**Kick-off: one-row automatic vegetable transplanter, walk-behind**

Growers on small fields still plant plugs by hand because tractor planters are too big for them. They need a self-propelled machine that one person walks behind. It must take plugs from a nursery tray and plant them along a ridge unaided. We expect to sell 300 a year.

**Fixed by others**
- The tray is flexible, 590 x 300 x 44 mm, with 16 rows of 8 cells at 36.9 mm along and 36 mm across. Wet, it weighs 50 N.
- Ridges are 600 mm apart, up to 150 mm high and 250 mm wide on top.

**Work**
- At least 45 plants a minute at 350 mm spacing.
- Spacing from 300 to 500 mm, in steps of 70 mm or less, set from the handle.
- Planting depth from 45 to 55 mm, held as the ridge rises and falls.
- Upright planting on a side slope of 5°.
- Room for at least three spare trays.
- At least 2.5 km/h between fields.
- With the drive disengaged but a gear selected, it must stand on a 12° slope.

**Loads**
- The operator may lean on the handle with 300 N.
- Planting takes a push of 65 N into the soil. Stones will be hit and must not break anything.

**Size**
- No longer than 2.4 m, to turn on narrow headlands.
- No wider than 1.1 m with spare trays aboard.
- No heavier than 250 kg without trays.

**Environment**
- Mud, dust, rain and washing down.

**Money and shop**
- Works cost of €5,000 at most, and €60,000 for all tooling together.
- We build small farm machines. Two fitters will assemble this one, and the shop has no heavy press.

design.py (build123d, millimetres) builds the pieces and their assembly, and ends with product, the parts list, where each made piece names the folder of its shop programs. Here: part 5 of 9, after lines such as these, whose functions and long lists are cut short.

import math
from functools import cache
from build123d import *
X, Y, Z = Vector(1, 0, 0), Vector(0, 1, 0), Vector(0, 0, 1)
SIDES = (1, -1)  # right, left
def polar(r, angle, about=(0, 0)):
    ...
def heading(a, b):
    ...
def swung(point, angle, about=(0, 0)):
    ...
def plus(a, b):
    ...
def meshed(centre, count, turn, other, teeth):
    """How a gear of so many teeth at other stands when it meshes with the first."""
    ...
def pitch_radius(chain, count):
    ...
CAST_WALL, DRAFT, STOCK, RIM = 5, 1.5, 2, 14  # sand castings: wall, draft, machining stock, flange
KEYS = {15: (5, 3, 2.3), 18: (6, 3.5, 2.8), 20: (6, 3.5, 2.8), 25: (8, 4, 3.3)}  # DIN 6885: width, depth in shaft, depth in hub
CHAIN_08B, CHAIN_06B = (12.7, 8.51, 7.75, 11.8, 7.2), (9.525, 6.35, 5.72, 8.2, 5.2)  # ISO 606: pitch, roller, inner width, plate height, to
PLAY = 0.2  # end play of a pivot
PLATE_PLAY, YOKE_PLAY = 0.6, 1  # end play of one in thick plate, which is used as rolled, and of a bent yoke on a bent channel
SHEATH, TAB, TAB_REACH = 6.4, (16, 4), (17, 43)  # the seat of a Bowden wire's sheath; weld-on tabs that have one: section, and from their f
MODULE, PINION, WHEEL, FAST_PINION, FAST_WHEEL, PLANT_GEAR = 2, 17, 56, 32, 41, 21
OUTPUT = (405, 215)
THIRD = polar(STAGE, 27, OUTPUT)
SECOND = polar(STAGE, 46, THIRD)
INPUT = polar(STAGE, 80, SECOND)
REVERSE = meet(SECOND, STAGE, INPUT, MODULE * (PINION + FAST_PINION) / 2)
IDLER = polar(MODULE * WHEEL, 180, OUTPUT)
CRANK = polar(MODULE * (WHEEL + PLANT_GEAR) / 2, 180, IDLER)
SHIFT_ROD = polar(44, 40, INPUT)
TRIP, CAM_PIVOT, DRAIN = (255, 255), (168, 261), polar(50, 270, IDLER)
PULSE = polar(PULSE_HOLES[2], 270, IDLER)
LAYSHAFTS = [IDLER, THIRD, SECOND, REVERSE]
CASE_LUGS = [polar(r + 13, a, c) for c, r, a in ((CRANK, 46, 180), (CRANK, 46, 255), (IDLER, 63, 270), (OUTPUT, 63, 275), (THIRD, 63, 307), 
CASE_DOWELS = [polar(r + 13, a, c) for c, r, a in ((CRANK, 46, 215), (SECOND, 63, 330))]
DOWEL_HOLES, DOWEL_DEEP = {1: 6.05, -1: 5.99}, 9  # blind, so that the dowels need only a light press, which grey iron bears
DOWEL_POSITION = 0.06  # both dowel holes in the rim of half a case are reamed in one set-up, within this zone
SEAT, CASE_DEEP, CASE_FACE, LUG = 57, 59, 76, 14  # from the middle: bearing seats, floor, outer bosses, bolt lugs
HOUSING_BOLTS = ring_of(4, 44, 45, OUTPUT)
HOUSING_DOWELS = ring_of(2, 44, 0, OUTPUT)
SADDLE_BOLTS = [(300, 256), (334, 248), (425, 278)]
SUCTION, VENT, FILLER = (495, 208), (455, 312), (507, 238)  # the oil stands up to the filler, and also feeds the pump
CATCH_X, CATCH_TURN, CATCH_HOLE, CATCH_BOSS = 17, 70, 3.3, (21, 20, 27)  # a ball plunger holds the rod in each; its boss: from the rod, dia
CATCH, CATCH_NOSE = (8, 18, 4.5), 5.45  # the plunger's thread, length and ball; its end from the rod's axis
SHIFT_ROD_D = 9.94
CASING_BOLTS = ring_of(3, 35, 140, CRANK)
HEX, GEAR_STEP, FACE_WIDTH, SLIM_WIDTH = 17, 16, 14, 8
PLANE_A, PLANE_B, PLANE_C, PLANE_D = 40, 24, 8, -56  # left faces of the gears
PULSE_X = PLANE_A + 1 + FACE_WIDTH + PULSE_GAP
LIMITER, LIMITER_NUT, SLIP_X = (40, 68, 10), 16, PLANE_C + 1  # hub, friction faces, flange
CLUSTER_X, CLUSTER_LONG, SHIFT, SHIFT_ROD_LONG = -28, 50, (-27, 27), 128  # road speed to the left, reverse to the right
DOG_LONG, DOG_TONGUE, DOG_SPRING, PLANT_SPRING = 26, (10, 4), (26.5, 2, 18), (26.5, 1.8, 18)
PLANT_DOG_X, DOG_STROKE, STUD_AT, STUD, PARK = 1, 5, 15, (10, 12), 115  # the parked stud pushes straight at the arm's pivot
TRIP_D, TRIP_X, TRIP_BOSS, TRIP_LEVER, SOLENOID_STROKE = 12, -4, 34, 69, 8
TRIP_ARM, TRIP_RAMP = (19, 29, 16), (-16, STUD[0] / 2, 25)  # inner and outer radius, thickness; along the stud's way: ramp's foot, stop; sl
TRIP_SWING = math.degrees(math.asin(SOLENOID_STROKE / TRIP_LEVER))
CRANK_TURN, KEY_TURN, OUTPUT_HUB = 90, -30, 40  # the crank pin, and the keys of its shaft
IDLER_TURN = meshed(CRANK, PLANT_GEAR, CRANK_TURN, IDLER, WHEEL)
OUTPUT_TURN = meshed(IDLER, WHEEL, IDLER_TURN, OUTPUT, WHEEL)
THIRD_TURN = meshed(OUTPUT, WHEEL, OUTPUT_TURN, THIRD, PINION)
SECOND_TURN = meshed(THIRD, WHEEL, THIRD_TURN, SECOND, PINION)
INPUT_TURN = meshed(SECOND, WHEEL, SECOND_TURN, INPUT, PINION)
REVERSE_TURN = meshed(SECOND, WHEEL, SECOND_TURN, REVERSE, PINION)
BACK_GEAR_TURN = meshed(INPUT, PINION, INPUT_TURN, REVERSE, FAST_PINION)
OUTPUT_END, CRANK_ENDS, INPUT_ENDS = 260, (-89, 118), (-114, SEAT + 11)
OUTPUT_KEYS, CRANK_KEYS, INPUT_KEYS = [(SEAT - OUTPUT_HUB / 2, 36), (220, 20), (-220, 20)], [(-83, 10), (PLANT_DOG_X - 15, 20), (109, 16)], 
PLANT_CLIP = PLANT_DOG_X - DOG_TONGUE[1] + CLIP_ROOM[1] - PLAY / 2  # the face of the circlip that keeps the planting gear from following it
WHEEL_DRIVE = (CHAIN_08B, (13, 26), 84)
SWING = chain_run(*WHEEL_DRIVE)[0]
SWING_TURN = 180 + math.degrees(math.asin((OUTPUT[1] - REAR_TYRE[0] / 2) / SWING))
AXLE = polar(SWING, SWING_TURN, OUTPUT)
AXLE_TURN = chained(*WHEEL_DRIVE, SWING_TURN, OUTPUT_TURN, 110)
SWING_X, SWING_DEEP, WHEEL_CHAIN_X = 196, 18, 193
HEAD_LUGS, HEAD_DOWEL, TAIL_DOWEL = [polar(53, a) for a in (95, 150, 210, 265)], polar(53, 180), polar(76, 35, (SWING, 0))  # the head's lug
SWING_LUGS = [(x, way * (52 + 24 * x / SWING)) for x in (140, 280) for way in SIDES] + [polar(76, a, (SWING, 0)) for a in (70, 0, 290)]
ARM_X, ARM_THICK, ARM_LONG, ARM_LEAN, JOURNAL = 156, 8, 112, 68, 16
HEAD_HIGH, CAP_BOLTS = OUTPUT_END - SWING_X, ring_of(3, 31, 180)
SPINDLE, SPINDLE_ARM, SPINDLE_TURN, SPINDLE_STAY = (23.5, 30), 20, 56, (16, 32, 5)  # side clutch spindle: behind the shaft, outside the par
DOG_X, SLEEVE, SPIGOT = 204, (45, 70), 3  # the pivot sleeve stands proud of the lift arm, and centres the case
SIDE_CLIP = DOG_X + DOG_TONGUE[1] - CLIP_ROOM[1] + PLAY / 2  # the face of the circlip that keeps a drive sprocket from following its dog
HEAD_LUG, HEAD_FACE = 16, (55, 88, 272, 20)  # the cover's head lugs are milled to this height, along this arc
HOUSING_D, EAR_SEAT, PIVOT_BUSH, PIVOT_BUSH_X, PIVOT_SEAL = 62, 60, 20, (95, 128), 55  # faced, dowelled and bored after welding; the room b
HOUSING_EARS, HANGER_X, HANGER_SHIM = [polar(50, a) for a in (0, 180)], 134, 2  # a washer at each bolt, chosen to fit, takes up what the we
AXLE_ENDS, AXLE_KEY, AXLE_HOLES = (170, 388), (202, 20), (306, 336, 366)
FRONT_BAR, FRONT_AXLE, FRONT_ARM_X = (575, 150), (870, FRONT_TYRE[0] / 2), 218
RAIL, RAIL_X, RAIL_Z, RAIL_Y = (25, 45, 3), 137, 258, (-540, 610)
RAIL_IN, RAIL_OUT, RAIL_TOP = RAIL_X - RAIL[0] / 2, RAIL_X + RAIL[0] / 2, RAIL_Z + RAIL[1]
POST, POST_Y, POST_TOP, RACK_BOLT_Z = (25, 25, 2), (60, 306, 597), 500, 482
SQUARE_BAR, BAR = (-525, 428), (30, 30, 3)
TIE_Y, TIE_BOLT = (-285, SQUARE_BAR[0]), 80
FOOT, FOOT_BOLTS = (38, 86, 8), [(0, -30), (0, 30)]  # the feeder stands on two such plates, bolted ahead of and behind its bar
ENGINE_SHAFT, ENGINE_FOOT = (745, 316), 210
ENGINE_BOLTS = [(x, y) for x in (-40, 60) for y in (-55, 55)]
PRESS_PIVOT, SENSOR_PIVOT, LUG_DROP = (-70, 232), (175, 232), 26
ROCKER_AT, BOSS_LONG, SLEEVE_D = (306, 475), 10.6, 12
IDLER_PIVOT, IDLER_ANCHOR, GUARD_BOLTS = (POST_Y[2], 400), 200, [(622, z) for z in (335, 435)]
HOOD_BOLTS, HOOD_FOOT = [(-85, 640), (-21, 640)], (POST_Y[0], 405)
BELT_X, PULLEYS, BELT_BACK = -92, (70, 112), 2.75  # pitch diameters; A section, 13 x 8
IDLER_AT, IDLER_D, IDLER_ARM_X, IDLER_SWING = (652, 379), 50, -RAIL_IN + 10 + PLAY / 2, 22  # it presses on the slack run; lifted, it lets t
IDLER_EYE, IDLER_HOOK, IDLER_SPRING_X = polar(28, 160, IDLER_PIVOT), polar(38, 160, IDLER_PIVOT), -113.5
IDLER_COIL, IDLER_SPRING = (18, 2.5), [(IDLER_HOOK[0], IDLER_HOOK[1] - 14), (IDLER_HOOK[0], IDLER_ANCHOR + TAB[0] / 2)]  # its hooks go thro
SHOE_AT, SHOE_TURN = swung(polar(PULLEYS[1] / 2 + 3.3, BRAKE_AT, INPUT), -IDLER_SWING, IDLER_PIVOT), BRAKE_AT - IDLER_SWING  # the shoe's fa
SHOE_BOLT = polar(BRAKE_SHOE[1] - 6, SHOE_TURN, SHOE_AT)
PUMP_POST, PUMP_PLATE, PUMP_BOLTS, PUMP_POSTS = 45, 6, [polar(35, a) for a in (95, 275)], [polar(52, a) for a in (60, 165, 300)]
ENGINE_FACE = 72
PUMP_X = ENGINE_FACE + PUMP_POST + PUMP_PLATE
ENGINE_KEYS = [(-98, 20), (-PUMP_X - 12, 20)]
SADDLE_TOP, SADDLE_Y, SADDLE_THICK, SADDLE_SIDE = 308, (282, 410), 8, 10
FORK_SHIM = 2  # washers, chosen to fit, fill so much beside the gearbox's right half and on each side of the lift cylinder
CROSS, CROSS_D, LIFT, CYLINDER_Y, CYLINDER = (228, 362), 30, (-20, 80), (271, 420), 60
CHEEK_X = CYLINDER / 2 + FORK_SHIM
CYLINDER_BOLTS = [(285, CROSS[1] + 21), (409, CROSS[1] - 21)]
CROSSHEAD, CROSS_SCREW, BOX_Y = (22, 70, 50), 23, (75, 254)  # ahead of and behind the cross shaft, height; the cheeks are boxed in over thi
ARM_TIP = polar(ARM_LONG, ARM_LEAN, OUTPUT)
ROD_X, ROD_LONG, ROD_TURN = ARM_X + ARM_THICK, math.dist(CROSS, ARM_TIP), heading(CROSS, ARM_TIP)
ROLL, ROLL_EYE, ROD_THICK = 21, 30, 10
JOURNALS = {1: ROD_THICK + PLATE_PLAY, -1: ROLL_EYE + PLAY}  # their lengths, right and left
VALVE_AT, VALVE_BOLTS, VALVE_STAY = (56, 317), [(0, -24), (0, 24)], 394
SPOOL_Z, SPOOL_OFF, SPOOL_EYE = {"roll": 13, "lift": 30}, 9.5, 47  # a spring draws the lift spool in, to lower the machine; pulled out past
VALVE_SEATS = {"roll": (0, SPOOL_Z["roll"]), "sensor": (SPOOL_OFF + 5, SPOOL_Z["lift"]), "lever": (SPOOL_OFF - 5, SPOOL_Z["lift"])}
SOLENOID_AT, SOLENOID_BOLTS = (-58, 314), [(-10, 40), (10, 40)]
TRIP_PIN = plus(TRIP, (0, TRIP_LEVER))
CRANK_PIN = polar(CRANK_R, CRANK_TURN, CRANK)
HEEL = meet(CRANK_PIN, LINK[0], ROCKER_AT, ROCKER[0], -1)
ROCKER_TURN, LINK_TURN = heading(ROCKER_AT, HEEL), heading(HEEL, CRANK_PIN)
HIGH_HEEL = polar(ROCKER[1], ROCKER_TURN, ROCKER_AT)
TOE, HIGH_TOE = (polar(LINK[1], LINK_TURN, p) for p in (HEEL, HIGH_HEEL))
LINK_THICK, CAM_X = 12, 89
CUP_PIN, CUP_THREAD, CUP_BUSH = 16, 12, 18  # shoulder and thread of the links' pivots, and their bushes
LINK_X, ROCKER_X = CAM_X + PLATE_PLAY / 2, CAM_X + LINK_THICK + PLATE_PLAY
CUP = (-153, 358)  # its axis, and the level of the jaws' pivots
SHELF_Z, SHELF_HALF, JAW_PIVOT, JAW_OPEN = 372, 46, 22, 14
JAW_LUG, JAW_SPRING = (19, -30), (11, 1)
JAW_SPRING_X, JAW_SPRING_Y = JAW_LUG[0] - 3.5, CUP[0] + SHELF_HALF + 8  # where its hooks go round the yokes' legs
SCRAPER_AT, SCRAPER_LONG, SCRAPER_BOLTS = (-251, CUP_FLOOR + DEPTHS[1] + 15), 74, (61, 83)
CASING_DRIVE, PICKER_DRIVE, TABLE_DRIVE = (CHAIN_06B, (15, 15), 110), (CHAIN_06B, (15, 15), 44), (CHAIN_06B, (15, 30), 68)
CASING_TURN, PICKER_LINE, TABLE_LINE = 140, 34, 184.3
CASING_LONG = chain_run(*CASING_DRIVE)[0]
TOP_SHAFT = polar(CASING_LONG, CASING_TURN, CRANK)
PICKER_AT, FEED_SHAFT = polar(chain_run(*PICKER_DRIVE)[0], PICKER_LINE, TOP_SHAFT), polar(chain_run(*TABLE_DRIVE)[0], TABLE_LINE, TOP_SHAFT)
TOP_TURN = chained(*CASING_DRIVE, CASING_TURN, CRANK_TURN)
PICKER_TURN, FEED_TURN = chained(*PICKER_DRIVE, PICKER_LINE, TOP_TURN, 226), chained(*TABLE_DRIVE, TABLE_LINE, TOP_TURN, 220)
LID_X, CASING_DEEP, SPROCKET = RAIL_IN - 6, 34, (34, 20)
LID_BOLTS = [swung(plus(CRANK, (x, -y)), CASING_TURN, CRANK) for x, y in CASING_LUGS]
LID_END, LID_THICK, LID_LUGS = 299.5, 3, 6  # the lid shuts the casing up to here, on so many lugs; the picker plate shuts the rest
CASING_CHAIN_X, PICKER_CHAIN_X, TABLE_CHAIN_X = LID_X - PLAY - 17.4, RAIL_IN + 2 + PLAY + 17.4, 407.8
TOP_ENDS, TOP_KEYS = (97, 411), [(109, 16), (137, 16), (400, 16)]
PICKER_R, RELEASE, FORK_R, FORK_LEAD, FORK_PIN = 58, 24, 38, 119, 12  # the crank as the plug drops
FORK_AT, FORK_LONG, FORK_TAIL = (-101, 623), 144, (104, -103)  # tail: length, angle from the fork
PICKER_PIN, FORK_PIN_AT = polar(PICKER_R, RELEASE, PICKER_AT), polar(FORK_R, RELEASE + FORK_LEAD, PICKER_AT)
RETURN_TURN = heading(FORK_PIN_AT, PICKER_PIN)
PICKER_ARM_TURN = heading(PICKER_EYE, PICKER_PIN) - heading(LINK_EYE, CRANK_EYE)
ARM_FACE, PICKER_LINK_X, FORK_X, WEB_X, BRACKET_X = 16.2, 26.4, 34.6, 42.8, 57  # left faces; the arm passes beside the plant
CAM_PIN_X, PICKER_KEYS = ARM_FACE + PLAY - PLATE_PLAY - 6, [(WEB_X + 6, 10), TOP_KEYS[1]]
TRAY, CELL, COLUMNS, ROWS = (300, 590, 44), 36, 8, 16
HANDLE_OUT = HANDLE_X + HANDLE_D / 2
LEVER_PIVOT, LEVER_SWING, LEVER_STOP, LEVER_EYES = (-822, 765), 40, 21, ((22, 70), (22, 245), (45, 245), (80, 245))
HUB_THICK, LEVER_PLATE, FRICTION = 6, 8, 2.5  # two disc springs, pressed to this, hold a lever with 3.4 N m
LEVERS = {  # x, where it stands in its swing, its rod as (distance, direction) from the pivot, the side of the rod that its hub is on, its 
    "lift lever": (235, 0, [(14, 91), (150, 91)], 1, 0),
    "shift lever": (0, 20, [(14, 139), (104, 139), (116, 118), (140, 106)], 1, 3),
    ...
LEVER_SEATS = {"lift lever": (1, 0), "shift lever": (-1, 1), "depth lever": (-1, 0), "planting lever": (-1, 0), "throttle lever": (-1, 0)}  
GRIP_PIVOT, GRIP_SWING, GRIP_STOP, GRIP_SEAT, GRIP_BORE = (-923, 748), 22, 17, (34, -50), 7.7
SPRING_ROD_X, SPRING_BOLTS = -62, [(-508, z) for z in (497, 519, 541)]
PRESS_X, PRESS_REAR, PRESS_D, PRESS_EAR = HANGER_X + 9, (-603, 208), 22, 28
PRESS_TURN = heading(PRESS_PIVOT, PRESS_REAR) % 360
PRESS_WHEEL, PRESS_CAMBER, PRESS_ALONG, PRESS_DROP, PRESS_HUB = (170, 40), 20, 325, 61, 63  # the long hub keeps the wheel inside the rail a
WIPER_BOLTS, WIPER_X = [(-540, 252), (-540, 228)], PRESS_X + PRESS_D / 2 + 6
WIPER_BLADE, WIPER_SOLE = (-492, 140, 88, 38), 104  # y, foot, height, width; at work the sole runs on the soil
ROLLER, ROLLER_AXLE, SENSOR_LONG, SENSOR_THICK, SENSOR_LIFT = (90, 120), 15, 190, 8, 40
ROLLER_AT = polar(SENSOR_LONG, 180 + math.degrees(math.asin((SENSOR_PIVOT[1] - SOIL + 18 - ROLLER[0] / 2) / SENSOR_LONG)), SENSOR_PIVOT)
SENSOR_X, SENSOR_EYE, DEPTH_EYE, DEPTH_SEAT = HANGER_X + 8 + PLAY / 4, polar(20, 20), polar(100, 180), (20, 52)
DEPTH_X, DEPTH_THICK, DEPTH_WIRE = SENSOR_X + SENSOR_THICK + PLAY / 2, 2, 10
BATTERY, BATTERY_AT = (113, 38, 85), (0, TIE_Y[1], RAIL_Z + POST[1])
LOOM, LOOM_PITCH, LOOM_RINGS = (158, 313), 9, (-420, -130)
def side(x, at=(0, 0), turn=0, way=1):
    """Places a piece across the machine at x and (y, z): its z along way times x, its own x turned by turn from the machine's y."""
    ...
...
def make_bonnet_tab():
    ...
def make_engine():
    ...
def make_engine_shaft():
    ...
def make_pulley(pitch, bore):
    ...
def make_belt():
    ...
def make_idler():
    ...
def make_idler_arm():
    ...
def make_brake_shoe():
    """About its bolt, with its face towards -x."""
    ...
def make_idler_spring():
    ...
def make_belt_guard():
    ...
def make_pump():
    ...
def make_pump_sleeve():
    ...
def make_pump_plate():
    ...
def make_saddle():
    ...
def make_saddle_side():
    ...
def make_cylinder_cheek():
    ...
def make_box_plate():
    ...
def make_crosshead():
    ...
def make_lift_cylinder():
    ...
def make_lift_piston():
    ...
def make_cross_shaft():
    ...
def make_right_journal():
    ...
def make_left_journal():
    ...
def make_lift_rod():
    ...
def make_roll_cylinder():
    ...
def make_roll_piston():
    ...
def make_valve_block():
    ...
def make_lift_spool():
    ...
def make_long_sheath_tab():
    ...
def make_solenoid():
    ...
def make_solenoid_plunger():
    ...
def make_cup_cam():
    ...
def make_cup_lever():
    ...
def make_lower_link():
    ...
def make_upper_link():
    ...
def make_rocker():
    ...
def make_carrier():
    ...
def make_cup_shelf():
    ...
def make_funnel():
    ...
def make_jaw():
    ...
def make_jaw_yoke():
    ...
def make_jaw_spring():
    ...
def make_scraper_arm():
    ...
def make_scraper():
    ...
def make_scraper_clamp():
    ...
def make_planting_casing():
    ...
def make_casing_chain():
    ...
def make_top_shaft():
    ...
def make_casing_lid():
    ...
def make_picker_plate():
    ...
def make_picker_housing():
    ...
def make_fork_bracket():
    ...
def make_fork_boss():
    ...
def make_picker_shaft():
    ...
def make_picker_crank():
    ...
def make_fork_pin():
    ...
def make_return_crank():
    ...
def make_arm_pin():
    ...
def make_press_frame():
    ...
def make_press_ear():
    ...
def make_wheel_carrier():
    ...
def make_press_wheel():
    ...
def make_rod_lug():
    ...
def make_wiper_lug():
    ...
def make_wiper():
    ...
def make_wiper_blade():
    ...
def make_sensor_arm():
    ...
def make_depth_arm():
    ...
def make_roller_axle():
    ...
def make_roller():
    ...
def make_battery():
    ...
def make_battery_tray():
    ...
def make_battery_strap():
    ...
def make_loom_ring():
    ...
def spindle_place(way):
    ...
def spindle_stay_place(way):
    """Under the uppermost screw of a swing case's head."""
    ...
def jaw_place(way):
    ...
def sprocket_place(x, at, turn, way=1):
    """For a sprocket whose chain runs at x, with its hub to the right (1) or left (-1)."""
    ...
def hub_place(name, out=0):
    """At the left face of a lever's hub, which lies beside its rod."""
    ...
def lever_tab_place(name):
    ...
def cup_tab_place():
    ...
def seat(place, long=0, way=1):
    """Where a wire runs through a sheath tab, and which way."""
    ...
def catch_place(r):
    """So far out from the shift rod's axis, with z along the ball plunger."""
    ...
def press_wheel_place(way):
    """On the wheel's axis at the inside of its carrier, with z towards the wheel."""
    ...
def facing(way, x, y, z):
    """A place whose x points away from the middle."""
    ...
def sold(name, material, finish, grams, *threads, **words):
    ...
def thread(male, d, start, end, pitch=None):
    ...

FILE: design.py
def key_sold(d, long):
    return sold(f"parallel key DIN 6885 A {KEYS[d][0]} x {min(KEYS[d][0], 7)} x {long}", "steel C45", "steel", KEYS[d][0] ** 2 * long / 135)


def spring_pin_sold(d, long):
    return sold(f"spring pin ISO 8752 {d} x {long}", "spring steel", "blackened steel", d * d * long / 250)


def wide_washer_sold(d):
    return sold(f"large washer ISO 7093 M{d}", "steel", "zinc steel", d ** 3 / 80)


def r_clip_sold(d):
    return sold(f"R-clip 2 mm for a pin of {d}", "spring steel", "zinc steel", 2.5, flexible=True)


def standoff_sold(long):
    return sold(f"hexagon standoff M6 x {long}, male and female", "steel", "zinc steel", 0.65 * long, thread(True, 6, (0, 0, 0), (0, 0, -6)), thread(False, 6, (0, 0, long), (0, 0, long - 14)))


def collar_sold(d):
    return sold(f"shaft collar DIN 705 A {d}", "steel", "zinc steel", 2 * d, thread(False, 5, (0, d / 2 + 5, 6), (0, d / 2, 6)))


def hole_plug_sold(d):
    return sold(f"rubber hole plug {d}", "rubber EPDM", "black rubber", 3)


def sprocket_sold(chain, count, bore, hub, long):
    name = f"finished-bore chain wheel, pitch {chain[0]}, {count} teeth, hub {hub} x {long}, bore {bore}, keyway {KEYS[bore][0]}"
    grams = ((2 * pitch_radius(chain, count)) ** 2 * chain[4] + hub ** 2 * (long - chain[4]) - bore ** 2 * long) / 162
    return sold(name, "steel C45", "steel", grams, thread(False, 5, (0, hub / 2, long - 7), (0, bore / 2, long - 7)))


def tensioner_sold(chain, grams):
    return sold(f"self-adjusting ring tensioner, clips between the runs of a roller chain {chain}", "TPU", "black plastic", grams)


def dowelled(rim, seat, dowels):
    """Tolerances of half a case: it lies on its rim, is centred on a bearing seat, and is located on the other half by two dowels."""
    return {"general": "ISO 2768-mK", "datums": [[*rim, 0], list(seat)], "features": [{"at": [*p, DOWEL_DEEP / 2], "position": DOWEL_POSITION} for p in dowels]}


def each(piece, first, last):
    return [f"{piece}-{k}" for k in range(first, last + 1)]


def joined(how, base, *copies):
    return [[copy, base, how] for copy in copies]


def put(way, travel, *copies):
    return {"put": list(copies), "from": list(way), "travel": travel}


def outward(angle):
    """A direction in the machine's side view."""
    return 0, *polar(1, angle)


def hinge(name, on, x, spot, limits=None, at=None, axis=X, **words):
    """A hinge across the machine at (y, z), unless at and axis say otherwise."""
    joint = {"name": name, "type": "hinge", "on": on, "moves": name, "at": [x, *spot] if at is None else list(at), "axis": list(axis)}
    return joint | ({"range": list(limits)} if limits else {}) | words


def slide(name, on, at, axis, limits, **words):
    return {"name": name, "type": "slide", "on": on, "moves": name, "at": list(at), "axis": list(axis), "range": list(limits), **words}


def geared(follows, drive, ratio, *between, **words):
    return {"follows": follows, "drive": drive, "ratio": ratio, "between": list(between), **words}


def wired(follows, drive, ratio):
    """Worked through a Bowden wire."""
    return {"follows": follows, "drive": drive, "ratio": ratio, "cable": True}


def pinned(a, b, x, spot):
    return {"between": [a, b], "at": [x, *spot], "axis": list(X)}


ENGINE = "petrol motor, four-stroke engine 98 cc, 1.6 kW at 1800 rpm, geared shaft 18 mm, recoil start, tall filler neck, 12 V 40 W charging coil with regulator"
PUMP = "hydraulic gear pump 1.0 cc, 7 MPa, hollow shaft 18, with a strainer in its inlet"
VALVE = "hydraulic valve block, lift spool with return spring and 14 of stroke, roll spool, hold valve, relief at 7 MPa, G1/4"
LIFT_CYLINDER, ROLL_CYLINDER = "hydraulic block cylinder 40/25 x 100, eye end", "hydraulic cylinder 32/16 x 42, eye ends"
SOLENOID = "pull solenoid 12 V, 36 W, 25 % duty, frame 64 x 38 x 32 with foot, 21 N at a stroke of 8, spring return"
TORQUE_LIMITER = "friction torque limiter 68 for oil, set to 130 N m, hexagon bore 17"
BACKSTOP = "one-way ball bearing CSK 20, 20 x 47 x 14, 50 N m"
FRONT_BEARING = "BEARING 6002-2RS, sealed deep groove ball bearing 15 x 32 x 9"
BALL_PLUNGER = "ball plunger M8 x 18, hexagon socket, locking patch, ball 4.5, stroke 1.5, 36 to 60 N"


def pulley_sold(pitch, bore):
    return sold(f"V-belt pulley A {pitch}, bore {bore}, keyway {KEYS[bore][0]}", "cast iron", "grey steel", pitch ** 2 / 14, thread(False, 5, (0, 17, 16), (0, bore / 2, 16)))


def seedlings_sold(first):
    return sold(f"{COLUMNS * (ROWS - first)} maize plugs", "plant", "#6fae3a plastic", 18 * COLUMNS * (ROWS - first), prop=True)


PLUNGER = "index plunger M12 x 1.5, pin 6, stroke 6"


def lever_grip(colour):
    return sold("push-on grip for a rod of 8", "rubber", f"{colour} plastic", 18)


STOP_SWITCH = "engine stop switch 22 mm, push to stop, turn to run, 2 poles, 12 V 5 A"


def lead(d, *stops, finish="black rubber"):
    """A cable, hose or Bowden wire through stops (place, direction) on the frame, or (place, direction, body)."""
    return {"d": d, "finish": finish, "through": [[body[0] if body else "frame", list(at), list(way)] for at, way, *body in stops]}


def loom(way, k):
    """The way of the k-th line from under the console, down and forward along the right or left rail."""
    x, z = way * (LOOM[0] + LOOM_PITCH * (k % 2)), LOOM[1] + LOOM_PITCH * (k // 2)
    return ((way * (96 + 12 * k), -672, 510), (0, 0.2, -1)), ((x, -500, z + 10), (0, 1, -0.2)), ((x, LOOM_RINGS[0], z), Y), ((x, 20, z), Y)


def from_lever(name):
    """A lever's wire, from its hub's eye through the seat of its sheath."""
    _, at, _, _, eye = LEVERS[name]
    start = (hub_place(name, HUB_THICK + 2.6) * Pos(*swung(polar(*LEVER_EYES[eye]), at))).position
    end, way = seat(lever_tab_place(name), LEVER_SEATS[name][1])
    return (start, end - start, name), (end, way)


def to_valve(name):
    """A wire's way through the valve's stay to its spool."""
    x, z = plus((VALVE_AT[0], SADDLE_TOP), VALVE_SEATS[name])
    return ((x, VALVE_STAY + TAB[1], z), -Y), ((x, VALVE_AT[1] + SPOOL_EYE + 5, z), -Y, "frame" if name == "roll" else "lift spool")


def side_clutch_wire(name, way, tab):
    """From a grip's lever along the rail, and from the front through the stay to the clutch spindle's lever."""
    stay = (spindle_stay_place(way) * Pos(SPINDLE_STAY[0], 0, SPINDLE_STAY[1])).position
    eye = (spindle_place(way) * Pos(*polar(SPINDLE_ARM, 90 - 115 * way), 53)).position
    grip = (way * (HANDLE_OUT - 7), GRIP_PIVOT[0], GRIP_PIVOT[1] + GRIP_SEAT[1]), Y, f"{name} grip"
    loop = ((way * 200, 120, 385), (way * 0.3, 1, 0.2)), ((way * 235, 430, 360), (0, 1, -0.3)), (stay + Vector(0, 60, 35), -Z, f"{name} swing")
    return lead(5, grip, seat(tab), ((way * 298, -800, 660), (0, 1, -0.6)), *loom(way, 3), *loop, (stay, -Y, f"{name} swing"), (eye, -Y, f"{name} spindle"))


if __name__ == "__main__":
    assembly = Compound(children=[
        side(0, OUTPUT, 0, -1) * make_gearbox_left(),  # Gearbox left-1
        *[side(-SEAT, p, 0, -1) * make_outer_ring(6202) for p in LAYSHAFTS + [INPUT]],  # Layshaft race
        *[side(-SEAT, p, 0, -1) * make_inner_ring(6202) for p in LAYSHAFTS + [INPUT]],  # Layshaft ring
        side(-SEAT, OUTPUT, 0, -1) * make_outer_ring(6004),  # Shaft race-1
        side(-SEAT, OUTPUT, 0, -1) * make_inner_ring(6004),  # Shaft ring-1
        side(-seat_mouth("CSK20"), CRANK, 0, -1) * make_outer_ring("CSK20"),  # Backstop race-1
        side(-seat_mouth("CSK20"), CRANK, 0, -1) * make_inner_ring("CSK20"),  # Backstop ring-1
        *[side(-8, p) * make_dowel(6, 16) for p in CASE_DOWELS],  # Gearbox dowel
        *[side(-SEAT, p) * make_shim() for p in LAYSHAFTS],  # Shim
        *[side(0, p, t) * make_layshaft() for p, t in zip(LAYSHAFTS, (IDLER_TURN, THIRD_TURN, SECOND_TURN, REVERSE_TURN))],  # Layshaft
        side(-SEAT, INPUT) * make_shim(),  # Shim-5
        side(0, INPUT, INPUT_TURN) * make_input_shaft(),  # Input shaft-1
        side(0, OUTPUT, OUTPUT_TURN) * make_output_shaft(),  # Output shaft-1
        side(0, CRANK, KEY_TURN) * make_crank_shaft(),  # Crank shaft-1
        side(-SEAT, OUTPUT) * make_output_spacer(),  # Output spacer-1
        side(OUTPUT_KEYS[0][0], OUTPUT, OUTPUT_TURN) * make_key(20, OUTPUT_KEYS[0][1]),  # Output key-1
        side(PLANE_D, SECOND, SECOND_TURN) * make_road_wheel(),  # Road wheel-1
        *[side(x, p) * make_long_spacer() for p, x in ((IDLER, PLANE_D), (THIRD, PLANE_D), (SECOND, -40), (REVERSE, PLANE_D))],  # Long spacer
        side(SLIP_X, IDLER, IDLER_TURN) * make_limiter_hub(),  # Limiter hub-1
        side(SLIP_X, IDLER, IDLER_TURN) * make_slip_wheel(),  # Slip wheel-1
        side(SLIP_X, IDLER, IDLER_TURN, -1) * make_limiter_nut(),  # Limiter nut-1
        *[side(x, p) * make_short_spacer() for p, x in ((THIRD, -8), (REVERSE, -8), (THIRD, PLANE_C))],  # Short spacer
        side(CLUSTER_X, INPUT, INPUT_TURN) * make_sliding_pinion(),  # Sliding pinion-1
        side(CLUSTER_X, INPUT, meshed(SECOND, FAST_WHEEL, SECOND_TURN, INPUT, FAST_PINION)) * make_road_pinion(),  # Road pinion-1
        side(CLUSTER_X + SLIM_WIDTH + PLAY, SHIFT_ROD, heading(SHIFT_ROD, INPUT)) * make_shift_fork(),  # Shift fork-1
        side(CLUSTER_X + SLIM_WIDTH + PLAY, SHIFT_ROD) * make_shift_rod(),  # Shift rod-1
        side(-seat_mouth("CSK20"), CRANK) * make_crank_spacer(),  # Crank spacer-1
        side(PLANT_DOG_X - DOG_LONG, CRANK, 0, -1) * make_planting_spring(),  # Planting spring-1
        side(CRANK_KEYS[1][0], CRANK, KEY_TURN) * make_key(20, 20),  # Dog key-1
        side(PLANT_DOG_X, CRANK, KEY_TURN, -1) * make_planting_dog(),  # Planting dog-1
        side(PLANT_DOG_X - STUD_AT, CRANK, PARK) * Pos(11, 0, 0) * Rot(0, 90, 0) * make_dowel(*STUD),  # Stop stud-1
        side(PLANT_CLIP, CRANK, 0, -1) * make_circlip(),  # Circlip-1
        side(PLANE_C, SECOND, SECOND_TURN) * make_gear_wheel(),  # Gear wheel-1
        *[side(x, p, t) * make_pinion() for p, x, t in ((REVERSE, PLANE_C, REVERSE_TURN), (SECOND, PLANE_B, SECOND_TURN))],  # Pinion
        *[side(x, p, t) * make_gear_wheel() for p, x, t in ((THIRD, PLANE_B, THIRD_TURN), (IDLER, PLANE_A, IDLER_TURN))],  # Gear wheel
        side(PLANE_A, THIRD, THIRD_TURN) * make_pinion(),  # Pinion-3
        *[side(x, p) * make_short_spacer() for p, x in ((REVERSE, PLANE_B), (SECOND, PLANE_A))],  # Short spacer
        side(PLANE_A, REVERSE, BACK_GEAR_TURN) * make_reverse_gear(),  # Reverse gear-1
        side(PLANE_A, OUTPUT, OUTPUT_TURN) * make_output_wheel(),  # Output wheel-1
        side(SEAT, CRANK, KEY_TURN, -1) * make_planting_gear(),  # Planting gear-1
        *[side(-PLANE_D, p) * make_shim() for p in LAYSHAFTS + [INPUT]],  # Shim
        side(7 - CASE_FACE, TRIP, 0, -1) * make_seal(TRIP_D, 22),  # Trip seal-1
        side(0, TRIP, PARK - TRIP_SWING) * make_trip_spindle(),  # Trip spindle-1
        side(-CASE_FACE - 4.2, TRIP) * make_trip_lever(),  # Trip lever-1
        side(0.5 - TRIP_BOSS, TRIP) * make_trip_spacer(),  # Trip spacer-1
        side(TRIP_X, swung(CRANK, -TRIP_SWING, TRIP), PARK - TRIP_SWING, -1) * make_trip_arm(),  # Trip arm-1
        side(TRIP_X - TRIP_ARM[2] / 2, TRIP, PARK - TRIP_SWING) * Rot(0, 90, 0) * make_spring_pin(4, 24),  # Trip arm pin-1
        side(0, OUTPUT) * make_gearbox_right(),  # Gearbox right-1
        *[side(SEAT, p) * make_outer_ring(6202) for p in LAYSHAFTS + [INPUT]],  # Layshaft race
        *[side(SEAT, p) * make_inner_ring(6202) for p in LAYSHAFTS + [INPUT]],  # Layshaft ring
        *[side(SEAT, p) * make_outer_ring(6004) for p in (OUTPUT, CRANK)],  # Shaft race
        *[side(SEAT, p) * make_inner_ring(6004) for p in (OUTPUT, CRANK)],  # Shaft ring
        *[side(LUG, p) * make_cap_screw(6, 25) for p in CASE_LUGS],  # Gearbox screw
        side(7 - CASE_FACE, INPUT, 0, -1) * make_seal(15, 26),  # Input seal-1
        *[side(s * (CASE_FACE - 7), p, 0, s) * make_seal(20, 35) for p in (OUTPUT, CRANK) for s in SIDES],  # Shaft seal
        side(CASE_FACE - 7, SHIFT_ROD) * make_seal(10, 22),  # Rod seal-1
        catch_place(CATCH_NOSE) * make_catch_body(),  # Shift detent-1
        catch_place(SHIFT_ROD_D / 2 + math.sqrt(CATCH[2] ** 2 - CATCH_HOLE ** 2) / 2) * make_catch_ball(),  # Detent ball-1
        side(PULSE_X, PULSE) * make_proximity_switch(),  # Proximity switch-1
        side(CASE_FACE, PULSE) * make_thin_nut(12, 18),  # Switch lock nut-1
        side(CASE_FACE, VENT, 140) * make_banjo(),  # Banjo-1
        side(CASE_FACE, SUCTION, 60) * make_banjo(),  # Banjo-2
        side(-CASE_FACE, DRAIN, 0, -1) * make_oil_plug(12),  # Drain plug-1
        side(-CASE_FACE, FILLER, 0, -1) * make_oil_plug(16),  # Filler plug-1
        side(-CASE_FACE, VENT, 0, -1) * make_breather(),  # Breather-1
        *[side(s * CASE_FACE, OUTPUT, -90, s) * make_axle_housing() for s in SIDES],  # Axle housing
        *[side(s * CASE_FACE, OUTPUT, 0, s) * make_housing_flange() for s in SIDES],  # Housing flange
        *[side(s * (HANGER_X + 6), OUTPUT, 0, s) * make_housing_ear() for s in SIDES],  # Housing ear
        *[side(s * (CASE_FACE + 8), p, 0, s) * make_cap_screw(8, 18) for s in SIDES for p in HOUSING_BOLTS],  # Housing screw
        *[side(s * (CASE_FACE - 8), p, 0, s) * make_dowel(6, 16) for s in SIDES for p in HOUSING_DOWELS],  # Gearbox dowel
        *[side(s * x, OUTPUT, 0, s) * make_bush(SLEEVE[0], PIVOT_BUSH) for s in SIDES for x in PIVOT_BUSH_X],  # Pivot bush
        *[side(s * (ARM_X - PLAY - 7), OUTPUT, 0, s) * make_seal(SLEEVE[0], PIVOT_SEAL) for s in SIDES],  # Pivot seal
        side(LID_X, CRANK, CASING_TURN, -1) * make_planting_casing(),  # Planting casing-1
        *[side(LID_X - CASING_DEEP, p) * make_cap_screw(6, 18) for p in CASING_BOLTS],  # Flange screw
        side(CRANK_KEYS[2][0], CRANK, KEY_TURN) * make_key(20, 16),  # Crank key-1
        sprocket_place(CASING_CHAIN_X, CRANK, KEY_TURN) * make_sprocket(CHAIN_06B, 15, 20, *SPROCKET),  # Crank sprocket-1
        sprocket_place(CASING_CHAIN_X, CRANK, KEY_TURN) * set_screw_place(20, 13) * make_set_screw(5, 8),  # Set screw-1
        sprocket_place(CASING_CHAIN_X, TOP_SHAFT, TOP_TURN) * make_sprocket(CHAIN_06B, 15, 15, *SPROCKET),  # Sprocket-1
        sprocket_place(CASING_CHAIN_X, TOP_SHAFT, TOP_TURN) * set_screw_place(15, 13) * make_set_screw(5, 8),  # Set screw-2
        side(CASING_CHAIN_X, CRANK, CASING_TURN) * make_casing_chain(),  # Casing chain-1
        side(CASING_CHAIN_X, CRANK, CASING_TURN) * make_tensioner(CASING_DRIVE, CASING_LONG / 2, 80),  # Casing tensioner-1
        *[side(x, INPUT, INPUT_TURN) * make_key(15, 16) for x, _ in INPUT_KEYS],  # Shaft key
        side(BELT_X, INPUT, INPUT_TURN, -1) * make_pulley(PULLEYS[1], 15),  # Input pulley-1
        side(BELT_X, INPUT, INPUT_TURN, -1) * set_screw_place(15, 16) * make_set_screw(5, 8),  # Set screw-3
        *[along((s * RAIL_X, RAIL_Y[0], RAIL_Z + RAIL[1] / 2), Y, X) * make_frame_rail() for s in SIDES],  # Frame rail
        *[side(-RAIL_IN, (y, RAIL_Z + POST[1] / 2)) * make_frame_tie() for y in TIE_Y],  # Frame tie
        *[flank(s, HANGER_X - 4 - HANGER_SHIM, 10, OUTPUT) * make_hanger() for s in SIDES],  # Hanger

        *[flank(s, HANGER_X, 6, FRONT_BAR) * make_cheek() for s in SIDES],  # Cheek
        *[side(s * (HANGER_X + 6), FRONT_BAR, 90, s) * make_cheek_boss() for s in SIDES],  # Cheek boss
        Pos(0, ENGINE_SHAFT[0], ENGINE_FOOT - 5) * make_engine_plate(),  # Engine plate-1
        *[flank(s, HANGER_X - 2, 8, at) * make_frame_lug() for s, at in ((1, PRESS_PIVOT), (-1, PRESS_PIVOT), (1, SENSOR_PIVOT))],  # Frame lug
        *[Pos(s * RAIL_X, y, RAIL_TOP) * make_post() for y in POST_Y for s in SIDES],  # Post
        *[Pos(s * RAIL_X, SQUARE_BAR[0], RAIL_TOP) * make_upright() for s in SIDES],  # Upright
        *[Pos(s * RAIL_X, SQUARE_BAR[0], SQUARE_BAR[1] - BAR[1] / 2 - 2 * FOOT[2]) * make_upright_cap() for s in SIDES],  # Upright cap
        *[Pos(s * RAIL_X, y, POST_TOP) * Rot(0, 0, 90 - 90 * s) * make_bonnet_tab() for y in POST_Y[1:] for s in SIDES],  # Bonnet tab
        *[side(s * RAIL_IN, (y, RACK_BOLT_Z), 0, s) * make_post_sleeve() for s in SIDES for y in POST_Y[::2]],  # Post sleeve
        side(-RAIL_IN, ROCKER_AT) * make_pivot_boss(),  # Pivot boss-1
        side(-RAIL_IN, IDLER_PIVOT) * make_idler_bracket(),  # Idler bracket-1
        side(-RAIL_OUT, GUARD_BOLTS[0]) * make_guard_lug(),  # Guard lug-1
        side(-RAIL_IN, HOOD_FOOT) * make_hood_stay(),  # Hood stay-1
        *[side(s * (HANGER_X + 14), plus(OUTPUT, p), 0, s) * make_bolt(10, 20) for s in SIDES for p in HOUSING_EARS],  # Hanger bolt
        *[facing(s, RAIL_OUT, y, LOOM[1] - 3) * Plane.XZ.location * make_loom_ring() for s in SIDES for y in LOOM_RINGS],  # Loom ring
        side(LID_X, TOP_SHAFT) * make_casing_lid(),  # Casing lid-1
        side(LID_X, TOP_SHAFT) * make_picker_plate(),  # Picker plate-1
        side(BRACKET_X, PICKER_AT) * make_picker_housing(),  # Picker housing-1
        side(BRACKET_X, PICKER_AT) * make_fork_bracket(),  # Fork bracket-1
        side(WEB_X - PLAY / 2, FORK_AT) * make_fork_boss(),  # Fork boss-1
        side(LID_X, TOP_SHAFT) * make_bush(15, 6, 2, 0.01),  # Side bush-1
        *[side(x, PICKER_AT, 0, way) * make_bush(15, 12, 2, 0.01) for x, way in ((RAIL_IN - 12, 1), (BRACKET_X + 12, -1))],  # Picker bush
        side(0, PICKER_AT, PICKER_TURN) * make_picker_shaft(),  # Picker shaft-1
        side(PICKER_KEYS[0][0], PICKER_AT, PICKER_TURN) * make_key(15, 10),  # Web key-1
        side(WEB_X, PICKER_AT, PICKER_TURN) * make_picker_crank(),  # Picker crank-1
        side(PICKER_LINK_X, FORK_PIN_AT, RETURN_TURN + 90) * make_fork_pin(),  # Fork pin-1
        side(PICKER_LINK_X, FORK_PIN_AT, RETURN_TURN + 90) * make_return_crank(),  # Return crank-1
        side(PICKER_LINK_X + 4, FORK_PIN_AT, RETURN_TURN + 90) * Rot(0, 90, 0) * make_spring_pin(4, 24),  # Trip arm pin-2
        side(WEB_X - PLAY / 2, FORK_AT) * make_bush(10, 8),  # Fork bush-1
        side(WEB_X - PLAY / 2 + 12, FORK_AT) * make_bush(10, 8),  # Fork bush-2
        side(CAM_PIN_X, PICKER_PIN, PICKER_ARM_TURN + 90) * make_arm_pin(),  # Arm pin-1
        side(WEB_X, PICKER_AT, PICKER_TURN) * set_screw_place(15, 6) * make_set_screw(5, 8),  # Set screw-4
        *[side(LID_X + LID_THICK if k < LID_LUGS else RAIL_IN, p) * make_bolt(6, 16) for k, p in enumerate(LID_BOLTS)],  # Lid bolt
        side(0, TOP_SHAFT, TOP_TURN) * make_top_shaft(),  # Top shaft-1
        side(TOP_KEYS[0][0], TOP_SHAFT, TOP_TURN) * make_key(15, 16),  # Shaft key-2
        side(LID_X - CASING_DEEP - CAST_WALL, TOP_SHAFT, 0, -1) * make_hole_plug(24),  # Hole plug-1
        side(0, PRESS_PIVOT, PRESS_TURN) * make_press_frame(),  # Press frame-1
        *[flank(s, HANGER_X + 6.1, 6, PRESS_PIVOT, PRESS_TURN) * make_press_ear() for s in SIDES],  # Press ear
        *[press_wheel_place(s) * Pos(0, 0, -10) * make_wheel_carrier() for s in SIDES],  # Wheel carrier
        side(SPRING_ROD_X - 13.1, PRESS_REAR) * make_rod_lug(),  # Rod lug-1
        *[flank(s, PRESS_X + PRESS_D / 2, 6, WIPER_BOLTS[0]) * make_wiper_lug() for s in SIDES],  # Wiper lug
        *[press_wheel_place(s) * Pos(0, 0, PLAY / 2) * make_press_wheel() for s in SIDES],  # Press wheel
        *[press_wheel_place(s) * make_pivot(12, PRESS_HUB) for s in SIDES],  # Wheel pivot
        *[flank(s, WIPER_X, 3, WIPER_BOLTS[0]) * make_wiper() for s in SIDES],  # Wiper
        *[along((s * (WIPER_X + 3), WIPER_BLADE[0] - 1.5 * s, WIPER_BLADE[1] + WIPER_BLADE[2] / 2), s * Y, s * X) * make_wiper_blade() for s in SIDES],  # Wiper blade
        *[side(s * (WIPER_X + 3), p, 0, s) * make_bolt(6, 10) for s in SIDES for p in WIPER_BOLTS],  # Short bolt
        side(HANGER_X - 2, plus(SENSOR_PIVOT, (0, -19))) * make_stop_pin(14),  # Stop pin-1
        side(SENSOR_X, SENSOR_PIVOT) * make_sensor_arm(),  # Sensor arm-1
        side(HANGER_X + 8 + SENSOR_THICK, ROLLER_AT, 0, -1) * make_roller_axle(),  # Roller axle-1
        side(0, ROLLER_AT) * make_roller(),  # Roller-1
        *[side(s * (ROLLER[1] / 2 + PLAY), ROLLER_AT, 0, s) * make_collar(ROLLER_AXLE) for s in SIDES],  # Collar
        *[side(s * (ROLLER[1] / 2 + PLAY), ROLLER_AT, 0, s) * set_screw_place(ROLLER_AXLE, 6) * make_set_screw(5, 8) for s in SIDES],  # Set screw
        *[side(s * (HANGER_X + 6), PRESS_PIVOT, 0, s) * make_pivot(12, 6, play=PLATE_PLAY) for s in SIDES],  # Arm pivot
        side(DEPTH_X, SENSOR_PIVOT) * make_depth_arm(),  # Depth arm-1
        *[side(s * (ARM_X + ARM_THICK), OUTPUT, 0, -s) * make_pivot_sleeve() for s in SIDES],  # Pivot sleeve
        *[flank(s, ARM_X, ARM_THICK, OUTPUT) * make_lift_arm() for s in SIDES],  # Lift arm
        side(ARM_X, ARM_TIP) * make_right_journal(),  # Right journal-1
        side(-ARM_X, ARM_TIP, 0, -1) * make_left_journal(),  # Left journal-1
        *[side(s * SWING_X, OUTPUT, SWING_TURN, -s) * make_swing_case() for s in SIDES],  # Swing case
        *[side(s * (SWING_X - 14), OUTPUT, 0, -s) * make_outer_ring(6004) for s in SIDES],  # Shaft race
        *[side(s * (SWING_X - 14), OUTPUT, 0, -s) * make_inner_ring(6004) for s in SIDES],  # Shaft ring
        *[side(s * (SWING_X - 14), AXLE, 0, -s) * make_outer_ring(6005) for s in SIDES],  # Axle race
        *[side(s * (SWING_X - 14), AXLE, 0, -s) * make_inner_ring(6005) for s in SIDES],  # Axle ring
        *[side(0, AXLE, AXLE_TURN, s) * make_rear_axle() for s in SIDES],  # Rear axle
        *[side(s * AXLE_KEY[0], AXLE, AXLE_TURN) * make_key(25, 20) for s in SIDES],  # Axle key
        *[side(s * (WHEEL_CHAIN_X - 3.6), AXLE, AXLE_TURN, s) * make_sprocket(CHAIN_08B, 26, 25, 48, 24) for s in SIDES],  # Axle sprocket
        *[side(s * (WHEEL_CHAIN_X - 3.6), AXLE, AXLE_TURN, s) * Pos(0, 22.5, 17) * Rot(-90, 0, 0) * make_set_screw(5, 10) for s in SIDES],  # Axle set screw
        *[side(s * (SWING_X - 14), OUTPUT, OUTPUT_TURN, s) * make_drive_sprocket() for s in SIDES],  # Drive sprocket
        *[side(s * SIDE_CLIP, OUTPUT, 0, s) * make_circlip() for s in SIDES],  # Circlip
        *[side(s * WHEEL_CHAIN_X, OUTPUT, SWING_TURN) * make_wheel_chain() for s in SIDES],  # Wheel chain
        *[side(s * WHEEL_CHAIN_X, OUTPUT, SWING_TURN) * make_tensioner(WHEEL_DRIVE, SWING / 2, 80) for s in SIDES],  # Wheel tensioner
        *[side(x, OUTPUT, OUTPUT_TURN) * make_key(20, 20) for x, _ in OUTPUT_KEYS[1:]],  # Dog key
        *[side(s * DOG_X, OUTPUT, OUTPUT_TURN, s) * make_wheel_dog() for s in SIDES],  # Wheel dog
        *[side(s * (DOG_X + DOG_LONG), OUTPUT, 0, s) * make_dog_spring() for s in SIDES],  # Dog spring
        *[side(s * SWING_X, OUTPUT, SWING_TURN, s) * make_swing_cover() for s in SIDES],  # Swing cover
        *[side(s * (SWING_X + SWING_DEEP), AXLE, 0, s) * make_outer_ring(6005) for s in SIDES],  # Axle race
        *[side(s * (SWING_X + SWING_DEEP), AXLE, 0, s) * make_inner_ring(6005) for s in SIDES],  # Axle ring
        *[side(s * (SWING_X + 30), AXLE, 0, s) * make_seal(25, 40) for s in SIDES],  # Axle seal
        *[side(s * (SWING_X + LUG), OUTPUT, SWING_TURN, s) * Pos(*p) * make_cap_screw(6, 25) for s in SIDES for p in SWING_LUGS],  # Gearbox screw
        *[side(s * (SWING_X + HEAD_LUG), OUTPUT, SWING_TURN, s) * Pos(*p) * make_cap_screw(8, 55) for s in SIDES for p in HEAD_LUGS[::s][:-1]],  # Head screw
        *[spindle_stay_place(s) * make_spindle_stay() for s in SIDES],  # Spindle stay
        *[spindle_stay_place(s) * Pos(0, 0, SPINDLE_STAY[2]) * make_cap_screw(8, 60) for s in SIDES],  # Stay screw
        *[side(s * x, OUTPUT, SWING_TURN, s) * Pos(*HEAD_DOWEL) * make_dowel(6, 16) for x in (ARM_X, SWING_X - 8) for s in SIDES],  # Gearbox dowel
        *[side(s * (SWING_X - 8), OUTPUT, SWING_TURN, s) * Pos(*TAIL_DOWEL) * make_dowel(6, 16) for s in SIDES],  # Gearbox dowel
        *[spindle_place(s) * Rot(0, 0, 90 - 90 * s) * make_clutch_spindle() for s in SIDES],  # Clutch spindle
        *[spindle_place(s) * Pos(0, 0, 49) * Rot(0, 0, 90 - 115 * s) * make_spindle_lever() for s in SIDES],  # Spindle lever
        *[side(s * (OUTPUT_END - 12), OUTPUT, 0, s) * make_outer_ring(6004) for s in SIDES],  # Shaft race
        *[side(s * (OUTPUT_END - 12), OUTPUT, 0, s) * make_inner_ring(6004) for s in SIDES],  # Shaft ring
        *[side(s * OUTPUT_END, OUTPUT, 0, s) * make_wide_washer(8) for s in SIDES],  # Large washer
        *[side(s * (OUTPUT_END + 2), OUTPUT, 0, s) * make_bolt(8, 16) for s in SIDES],  # End bolt
        *[side(s * OUTPUT_END, OUTPUT, SWING_TURN, s) * make_bearing_cap() for s in SIDES],  # Bearing cap
        *[side(s * (OUTPUT_END + 3), OUTPUT, SWING_TURN, s) * Pos(*p) * make_bolt(6, 12) for s in SIDES for p in CAP_BOLTS],  # Cover bolt
        Pos(0, SADDLE_Y[0], SADDLE_TOP - SADDLE_THICK) * make_saddle(),  # Saddle-1
        *[flank(s, CASE_FACE + FORK_SHIM * (s > 0), SADDLE_SIDE, SADDLE_BOLTS[0]) * make_saddle_side() for s in SIDES],  # Saddle side
        *[flank(s, CHEEK_X, 6, CROSS) * make_cylinder_cheek() for s in SIDES],  # Cylinder cheek
        cup_tab_place() * make_long_sheath_tab(),  # Long sheath tab-1
        *[Pos(0, CROSS[0], CROSS[1] - 3 + s * (CROSSHEAD[2] / 2 + 3.8)) * make_box_plate() for s in SIDES],  # Box plate
        Pos(0, *CROSS) * make_crosshead(),  # Crosshead-1
        Pos(0, CYLINDER_Y[0], CROSS[1]) * make_lift_cylinder(),  # Lift cylinder-1
        side(0, CROSS) * make_lift_piston(),  # Lift piston-1
        *[side(s * (CHEEK_X + 6), p, 0, s) * make_bolt(8, 20) for s in SIDES for p in CYLINDER_BOLTS],  # Saddle bolt
        Pos(*VALVE_AT, SADDLE_TOP) * make_valve_block(),  # Valve block-1
        Pos(VALVE_AT[0] + SPOOL_OFF, VALVE_AT[1], SADDLE_TOP + SPOOL_Z["lift"]) * make_lift_spool(),  # Lift spool-1
        *[Pos(*plus(VALVE_AT, p), SADDLE_TOP + 42) * make_cap_screw(6, 50) for p in VALVE_BOLTS],  # Valve screw
        *[side(CASE_FACE + FORK_SHIM + SADDLE_SIDE, p) * make_bolt(8, 22) for p in SADDLE_BOLTS],  # Shim bolt
        *[side(-CASE_FACE - SADDLE_SIDE, p, 0, -1) * make_bolt(8, 20) for p in SADDLE_BOLTS],  # Saddle bolt
        Pos(*SOLENOID_AT, SADDLE_TOP) * make_solenoid(),  # Solenoid-1
        side(SOLENOID_AT[0], TRIP_PIN) * make_solenoid_plunger(),  # Solenoid plunger-1
        *[Pos(*plus(SOLENOID_AT, p), SADDLE_TOP + 2) * make_pan_screw(4, 8) for p in SOLENOID_BOLTS],  # Solenoid screw
        side(-CASE_FACE - 4.2, TRIP_PIN) * make_dowel(4, 32),  # Trip pin-1
        side(0, CROSS) * make_cross_shaft(),  # Cross shaft-1
        Pos(0, *CROSS) * make_spring_pin(6, 40),  # Cross shaft pin-1
        side(ROD_X + PLATE_PLAY / 2, CROSS, ROD_TURN) * make_lift_rod(),  # Lift rod-1
        side(-ROD_X - ROLL_EYE / 2 - PLAY / 2, CROSS, ROD_TURN) * make_roll_cylinder(),  # Roll cylinder-1
        side(-ROD_X - ROLL_EYE / 2 - PLAY / 2, ARM_TIP, ROD_TURN) * make_roll_piston(),  # Roll piston-1
        *[side(s * (ROD_X + JOURNALS[s]), p, 0, s) * make_wide_washer(8) for p in (CROSS, ARM_TIP) for s in SIDES],  # Large washer
        *[side(s * (ROD_X + JOURNALS[s] + 2), p, 0, s) * make_bolt(8, 12) for p in (CROSS, ARM_TIP) for s in SIDES],  # Journal bolt
        side(IDLER_ARM_X, IDLER_PIVOT) * make_idler_arm(),  # Idler arm-1
        side(IDLER_ARM_X + 8, SHOE_BOLT, SHOE_TURN) * make_brake_shoe(),  # Brake shoe-1
        side(IDLER_ARM_X + 8, IDLER_AT) * make_idler(),  # Idler-1
        side(IDLER_ARM_X + 8, IDLER_AT) * make_pivot(10, 25),  # Idler screw-1
        side(IDLER_ARM_X - PLAY / 2, IDLER_PIVOT) * make_pivot(12, 8, play=PLATE_PLAY),  # Link pivot-1
        stretch(*[(IDLER_SPRING_X, *p) for p in IDLER_SPRING]) * make_idler_spring(),  # Idler spring-1
        Pos(0, ENGINE_SHAFT[0], ENGINE_FOOT) * make_engine(),  # Engine-1
        side(0, ENGINE_SHAFT) * make_engine_shaft(),  # Engine shaft-1
        *[side(x, ENGINE_SHAFT) * make_key(18, long) for x, long in ENGINE_KEYS],  # Engine key
        side(BELT_X, ENGINE_SHAFT, 0, -1) * make_pulley(PULLEYS[0], 18),  # Engine pulley-1
        side(BELT_X, ENGINE_SHAFT, 0, -1) * set_screw_place(18, 16) * make_set_screw(5, 8),  # Set screw-7
        *[Pos(x, ENGINE_SHAFT[0] + y, ENGINE_FOOT - 5) * Rot(180, 0, 0) * make_wide_washer(8) for x, y in ENGINE_BOLTS],  # Large washer
        *[Pos(x, ENGINE_SHAFT[0] + y, ENGINE_FOOT - 7) * Rot(180, 0, 0) * make_bolt(8, 20) for x, y in ENGINE_BOLTS],  # Saddle bolt
        side(BELT_X, ENGINE_SHAFT) * make_belt(),  # Belt-1
        *[side(-ENGINE_FACE, plus(ENGINE_SHAFT, p), 0, -1) * make_standoff(PUMP_POST) for p in PUMP_POSTS],  # Pump post
        side(-PUMP_X, ENGINE_SHAFT) * make_pump_plate(),  # Pump plate-1
        side(-PUMP_X, ENGINE_SHAFT, 0, -1) * make_pump(),  # Pump-1
        side(-PUMP_X - PLAY, ENGINE_SHAFT, 0, -1) * make_pump_sleeve(),  # Pump sleeve-1
        *[side(-PUMP_X - 8, ENGINE_SHAFT, 0, -1) * Pos(*p) * make_cap_screw(6, 18) for p in PUMP_BOLTS],  # Flange screw
        side(-RAIL_OUT - 1.5) * make_belt_guard(),  # Belt guard-1
        *[side(-RAIL_OUT - 1.5, p, 0, -1) * make_bolt(6, 8) for p in GUARD_BOLTS],  # Guard bolt
        Pos(*BATTERY_AT) * make_battery_tray(),  # Battery tray-1
        Pos(*BATTERY_AT) * Pos(0, 0, 2) * make_battery(),  # Battery-1
        Pos(*BATTERY_AT) * Pos(0, 0, 2) * make_battery_strap(),  # Battery strap-1
        *[Pos(*BATTERY_AT) * Pos(s * TIE_BOLT, 0, 4) * make_bolt(6, 40) for s in SIDES],  # Strap bolt
        *[Pos(s * TIE_BOLT, TIE_Y[1], RAIL_Z) * Rot(180, 0, 0) * make_lock_nut(6) for s in SIDES],  # Small nut
        side(CRANK_KEYS[0][0], CRANK, KEY_TURN) * make_key(20, 10),  # Cam key-1
        side(-CAM_X, CRANK, CRANK_TURN) * make_cup_cam(),  # Cup cam-1
        side(-CASE_FACE - 6.1, CAM_PIVOT) * make_cup_lever(),  # Cup lever-1
        side(-CASE_FACE, CAM_PIVOT, 0, -1) * make_pivot(10, 6, play=PLATE_PLAY),  # Lever pivot-1
        side(-LINK_X, HEEL, LINK_TURN, -1) * make_lower_link(),  # Lower link-1
        *[side(-LINK_X, p, 0, -1) * make_cup_bush() for p in (CRANK_PIN, TOE)],  # Cup bush
        side(-LINK_X, HIGH_HEEL, LINK_TURN, -1) * make_upper_link(),  # Upper link-1
        side(-LINK_X, HIGH_TOE, 0, -1) * make_cup_bush(),  # Cup bush-3
        side(-ROCKER_X, ROCKER_AT, ROCKER_TURN, -1) * make_rocker(),  # Rocker-1
        *[side(-ROCKER_X, p, 0, -1) * make_cup_bush() for p in (ROCKER_AT, HEEL, HIGH_HEEL)],  # Cup bush
        side(FORK_X, FORK_PIN_AT) * make_bush(FORK_PIN, 8),  # Link bush-1
        side(-RAIL_IN + BOSS_LONG, ROCKER_AT) * make_pivot(CUP_PIN, LINK_THICK, CUP_THREAD, play=PLATE_PLAY),  # Cup pivot-1
        side(-CAM_X, CRANK_PIN, 0, -1) * make_pivot(CUP_PIN, LINK_THICK, CUP_THREAD, play=PLATE_PLAY),  # Cup pivot-2
        *[side(-LINK_X - LINK_THICK, p, 0, -1) * make_pivot(CUP_PIN, LINK_THICK, CUP_THREAD, play=PLATE_PLAY) for p in (HEEL, HIGH_HEEL)],  # Cup pivot
        side(-CAM_X, TOE) * make_carrier(),  # Carrier-1
        Pos(0, CUP[0], SHELF_Z) * make_cup_shelf(),  # Cup shelf-1
        Pos(0, CUP[0], SHELF_Z + 3) * make_funnel(),  # Funnel-1
        *[jaw_place(s) * make_jaw() for s in SIDES],  # Jaw
        *[jaw_place(s) * make_jaw_yoke() for s in SIDES],  # Jaw yoke
        *[along((x * JAW_PIVOT, CUP[0] + y * (SHELF_HALF + 6), CUP[1]), y * Y) * make_pivot(8, 3, 6, play=YOKE_PLAY) for x in SIDES for y in SIDES],  # Jaw pivot
        *[along((x * JAW_PIVOT, CUP[0] + y * (SHELF_HALF + 3), CUP[1]), -y * Y) * make_thin_nut(6, 10) for x in SIDES for y in SIDES],  # Jaw nut
        along((-JAW_SPRING_X, JAW_SPRING_Y, CUP[1] + JAW_LUG[1]), X) * make_jaw_spring(),  # Jaw spring-1
        *[side(-CAM_X, p, 0, -1) * make_pivot(CUP_PIN, LINK_THICK, CUP_THREAD, play=PLATE_PLAY) for p in (TOE, HIGH_TOE)],  # Cup pivot
        Pos(0, TIE_Y[0], RAIL_Z - 3) * make_scraper_arm(),  # Scraper arm-1
        *[Pos(0, SCRAPER_AT[0], SCRAPER_AT[1] + 3 * (s < 0)) * Rot(0, 90 - 90 * s, 0) * make_scraper() for s in SIDES],  # Scraper
        *[Pos(0, SCRAPER_AT[0], SCRAPER_AT[1] + 3) * Rot(0, 0, 90 - 90 * s) * make_scraper_clamp() for s in SIDES],  # Scraper clamp
        *[Pos(s * x, SCRAPER_AT[0], SCRAPER_AT[1] - 3) * Rot(180, 0, 0) * make_bolt(6, 12) for s in SIDES for x in SCRAPER_BOLTS],  # Cover bolt
        *[Pos(s * TIE_BOLT, TIE_Y[0], RAIL_Z + POST[1]) * make_bolt(6, 35) for s in SIDES],  # Tie bolt
        *[Pos(s * TIE_BOLT, TIE_Y[0], RAIL_Z - 3) * Rot(180, 0, 0) * make_lock_nut(6) for s in SIDES],  # Small nut
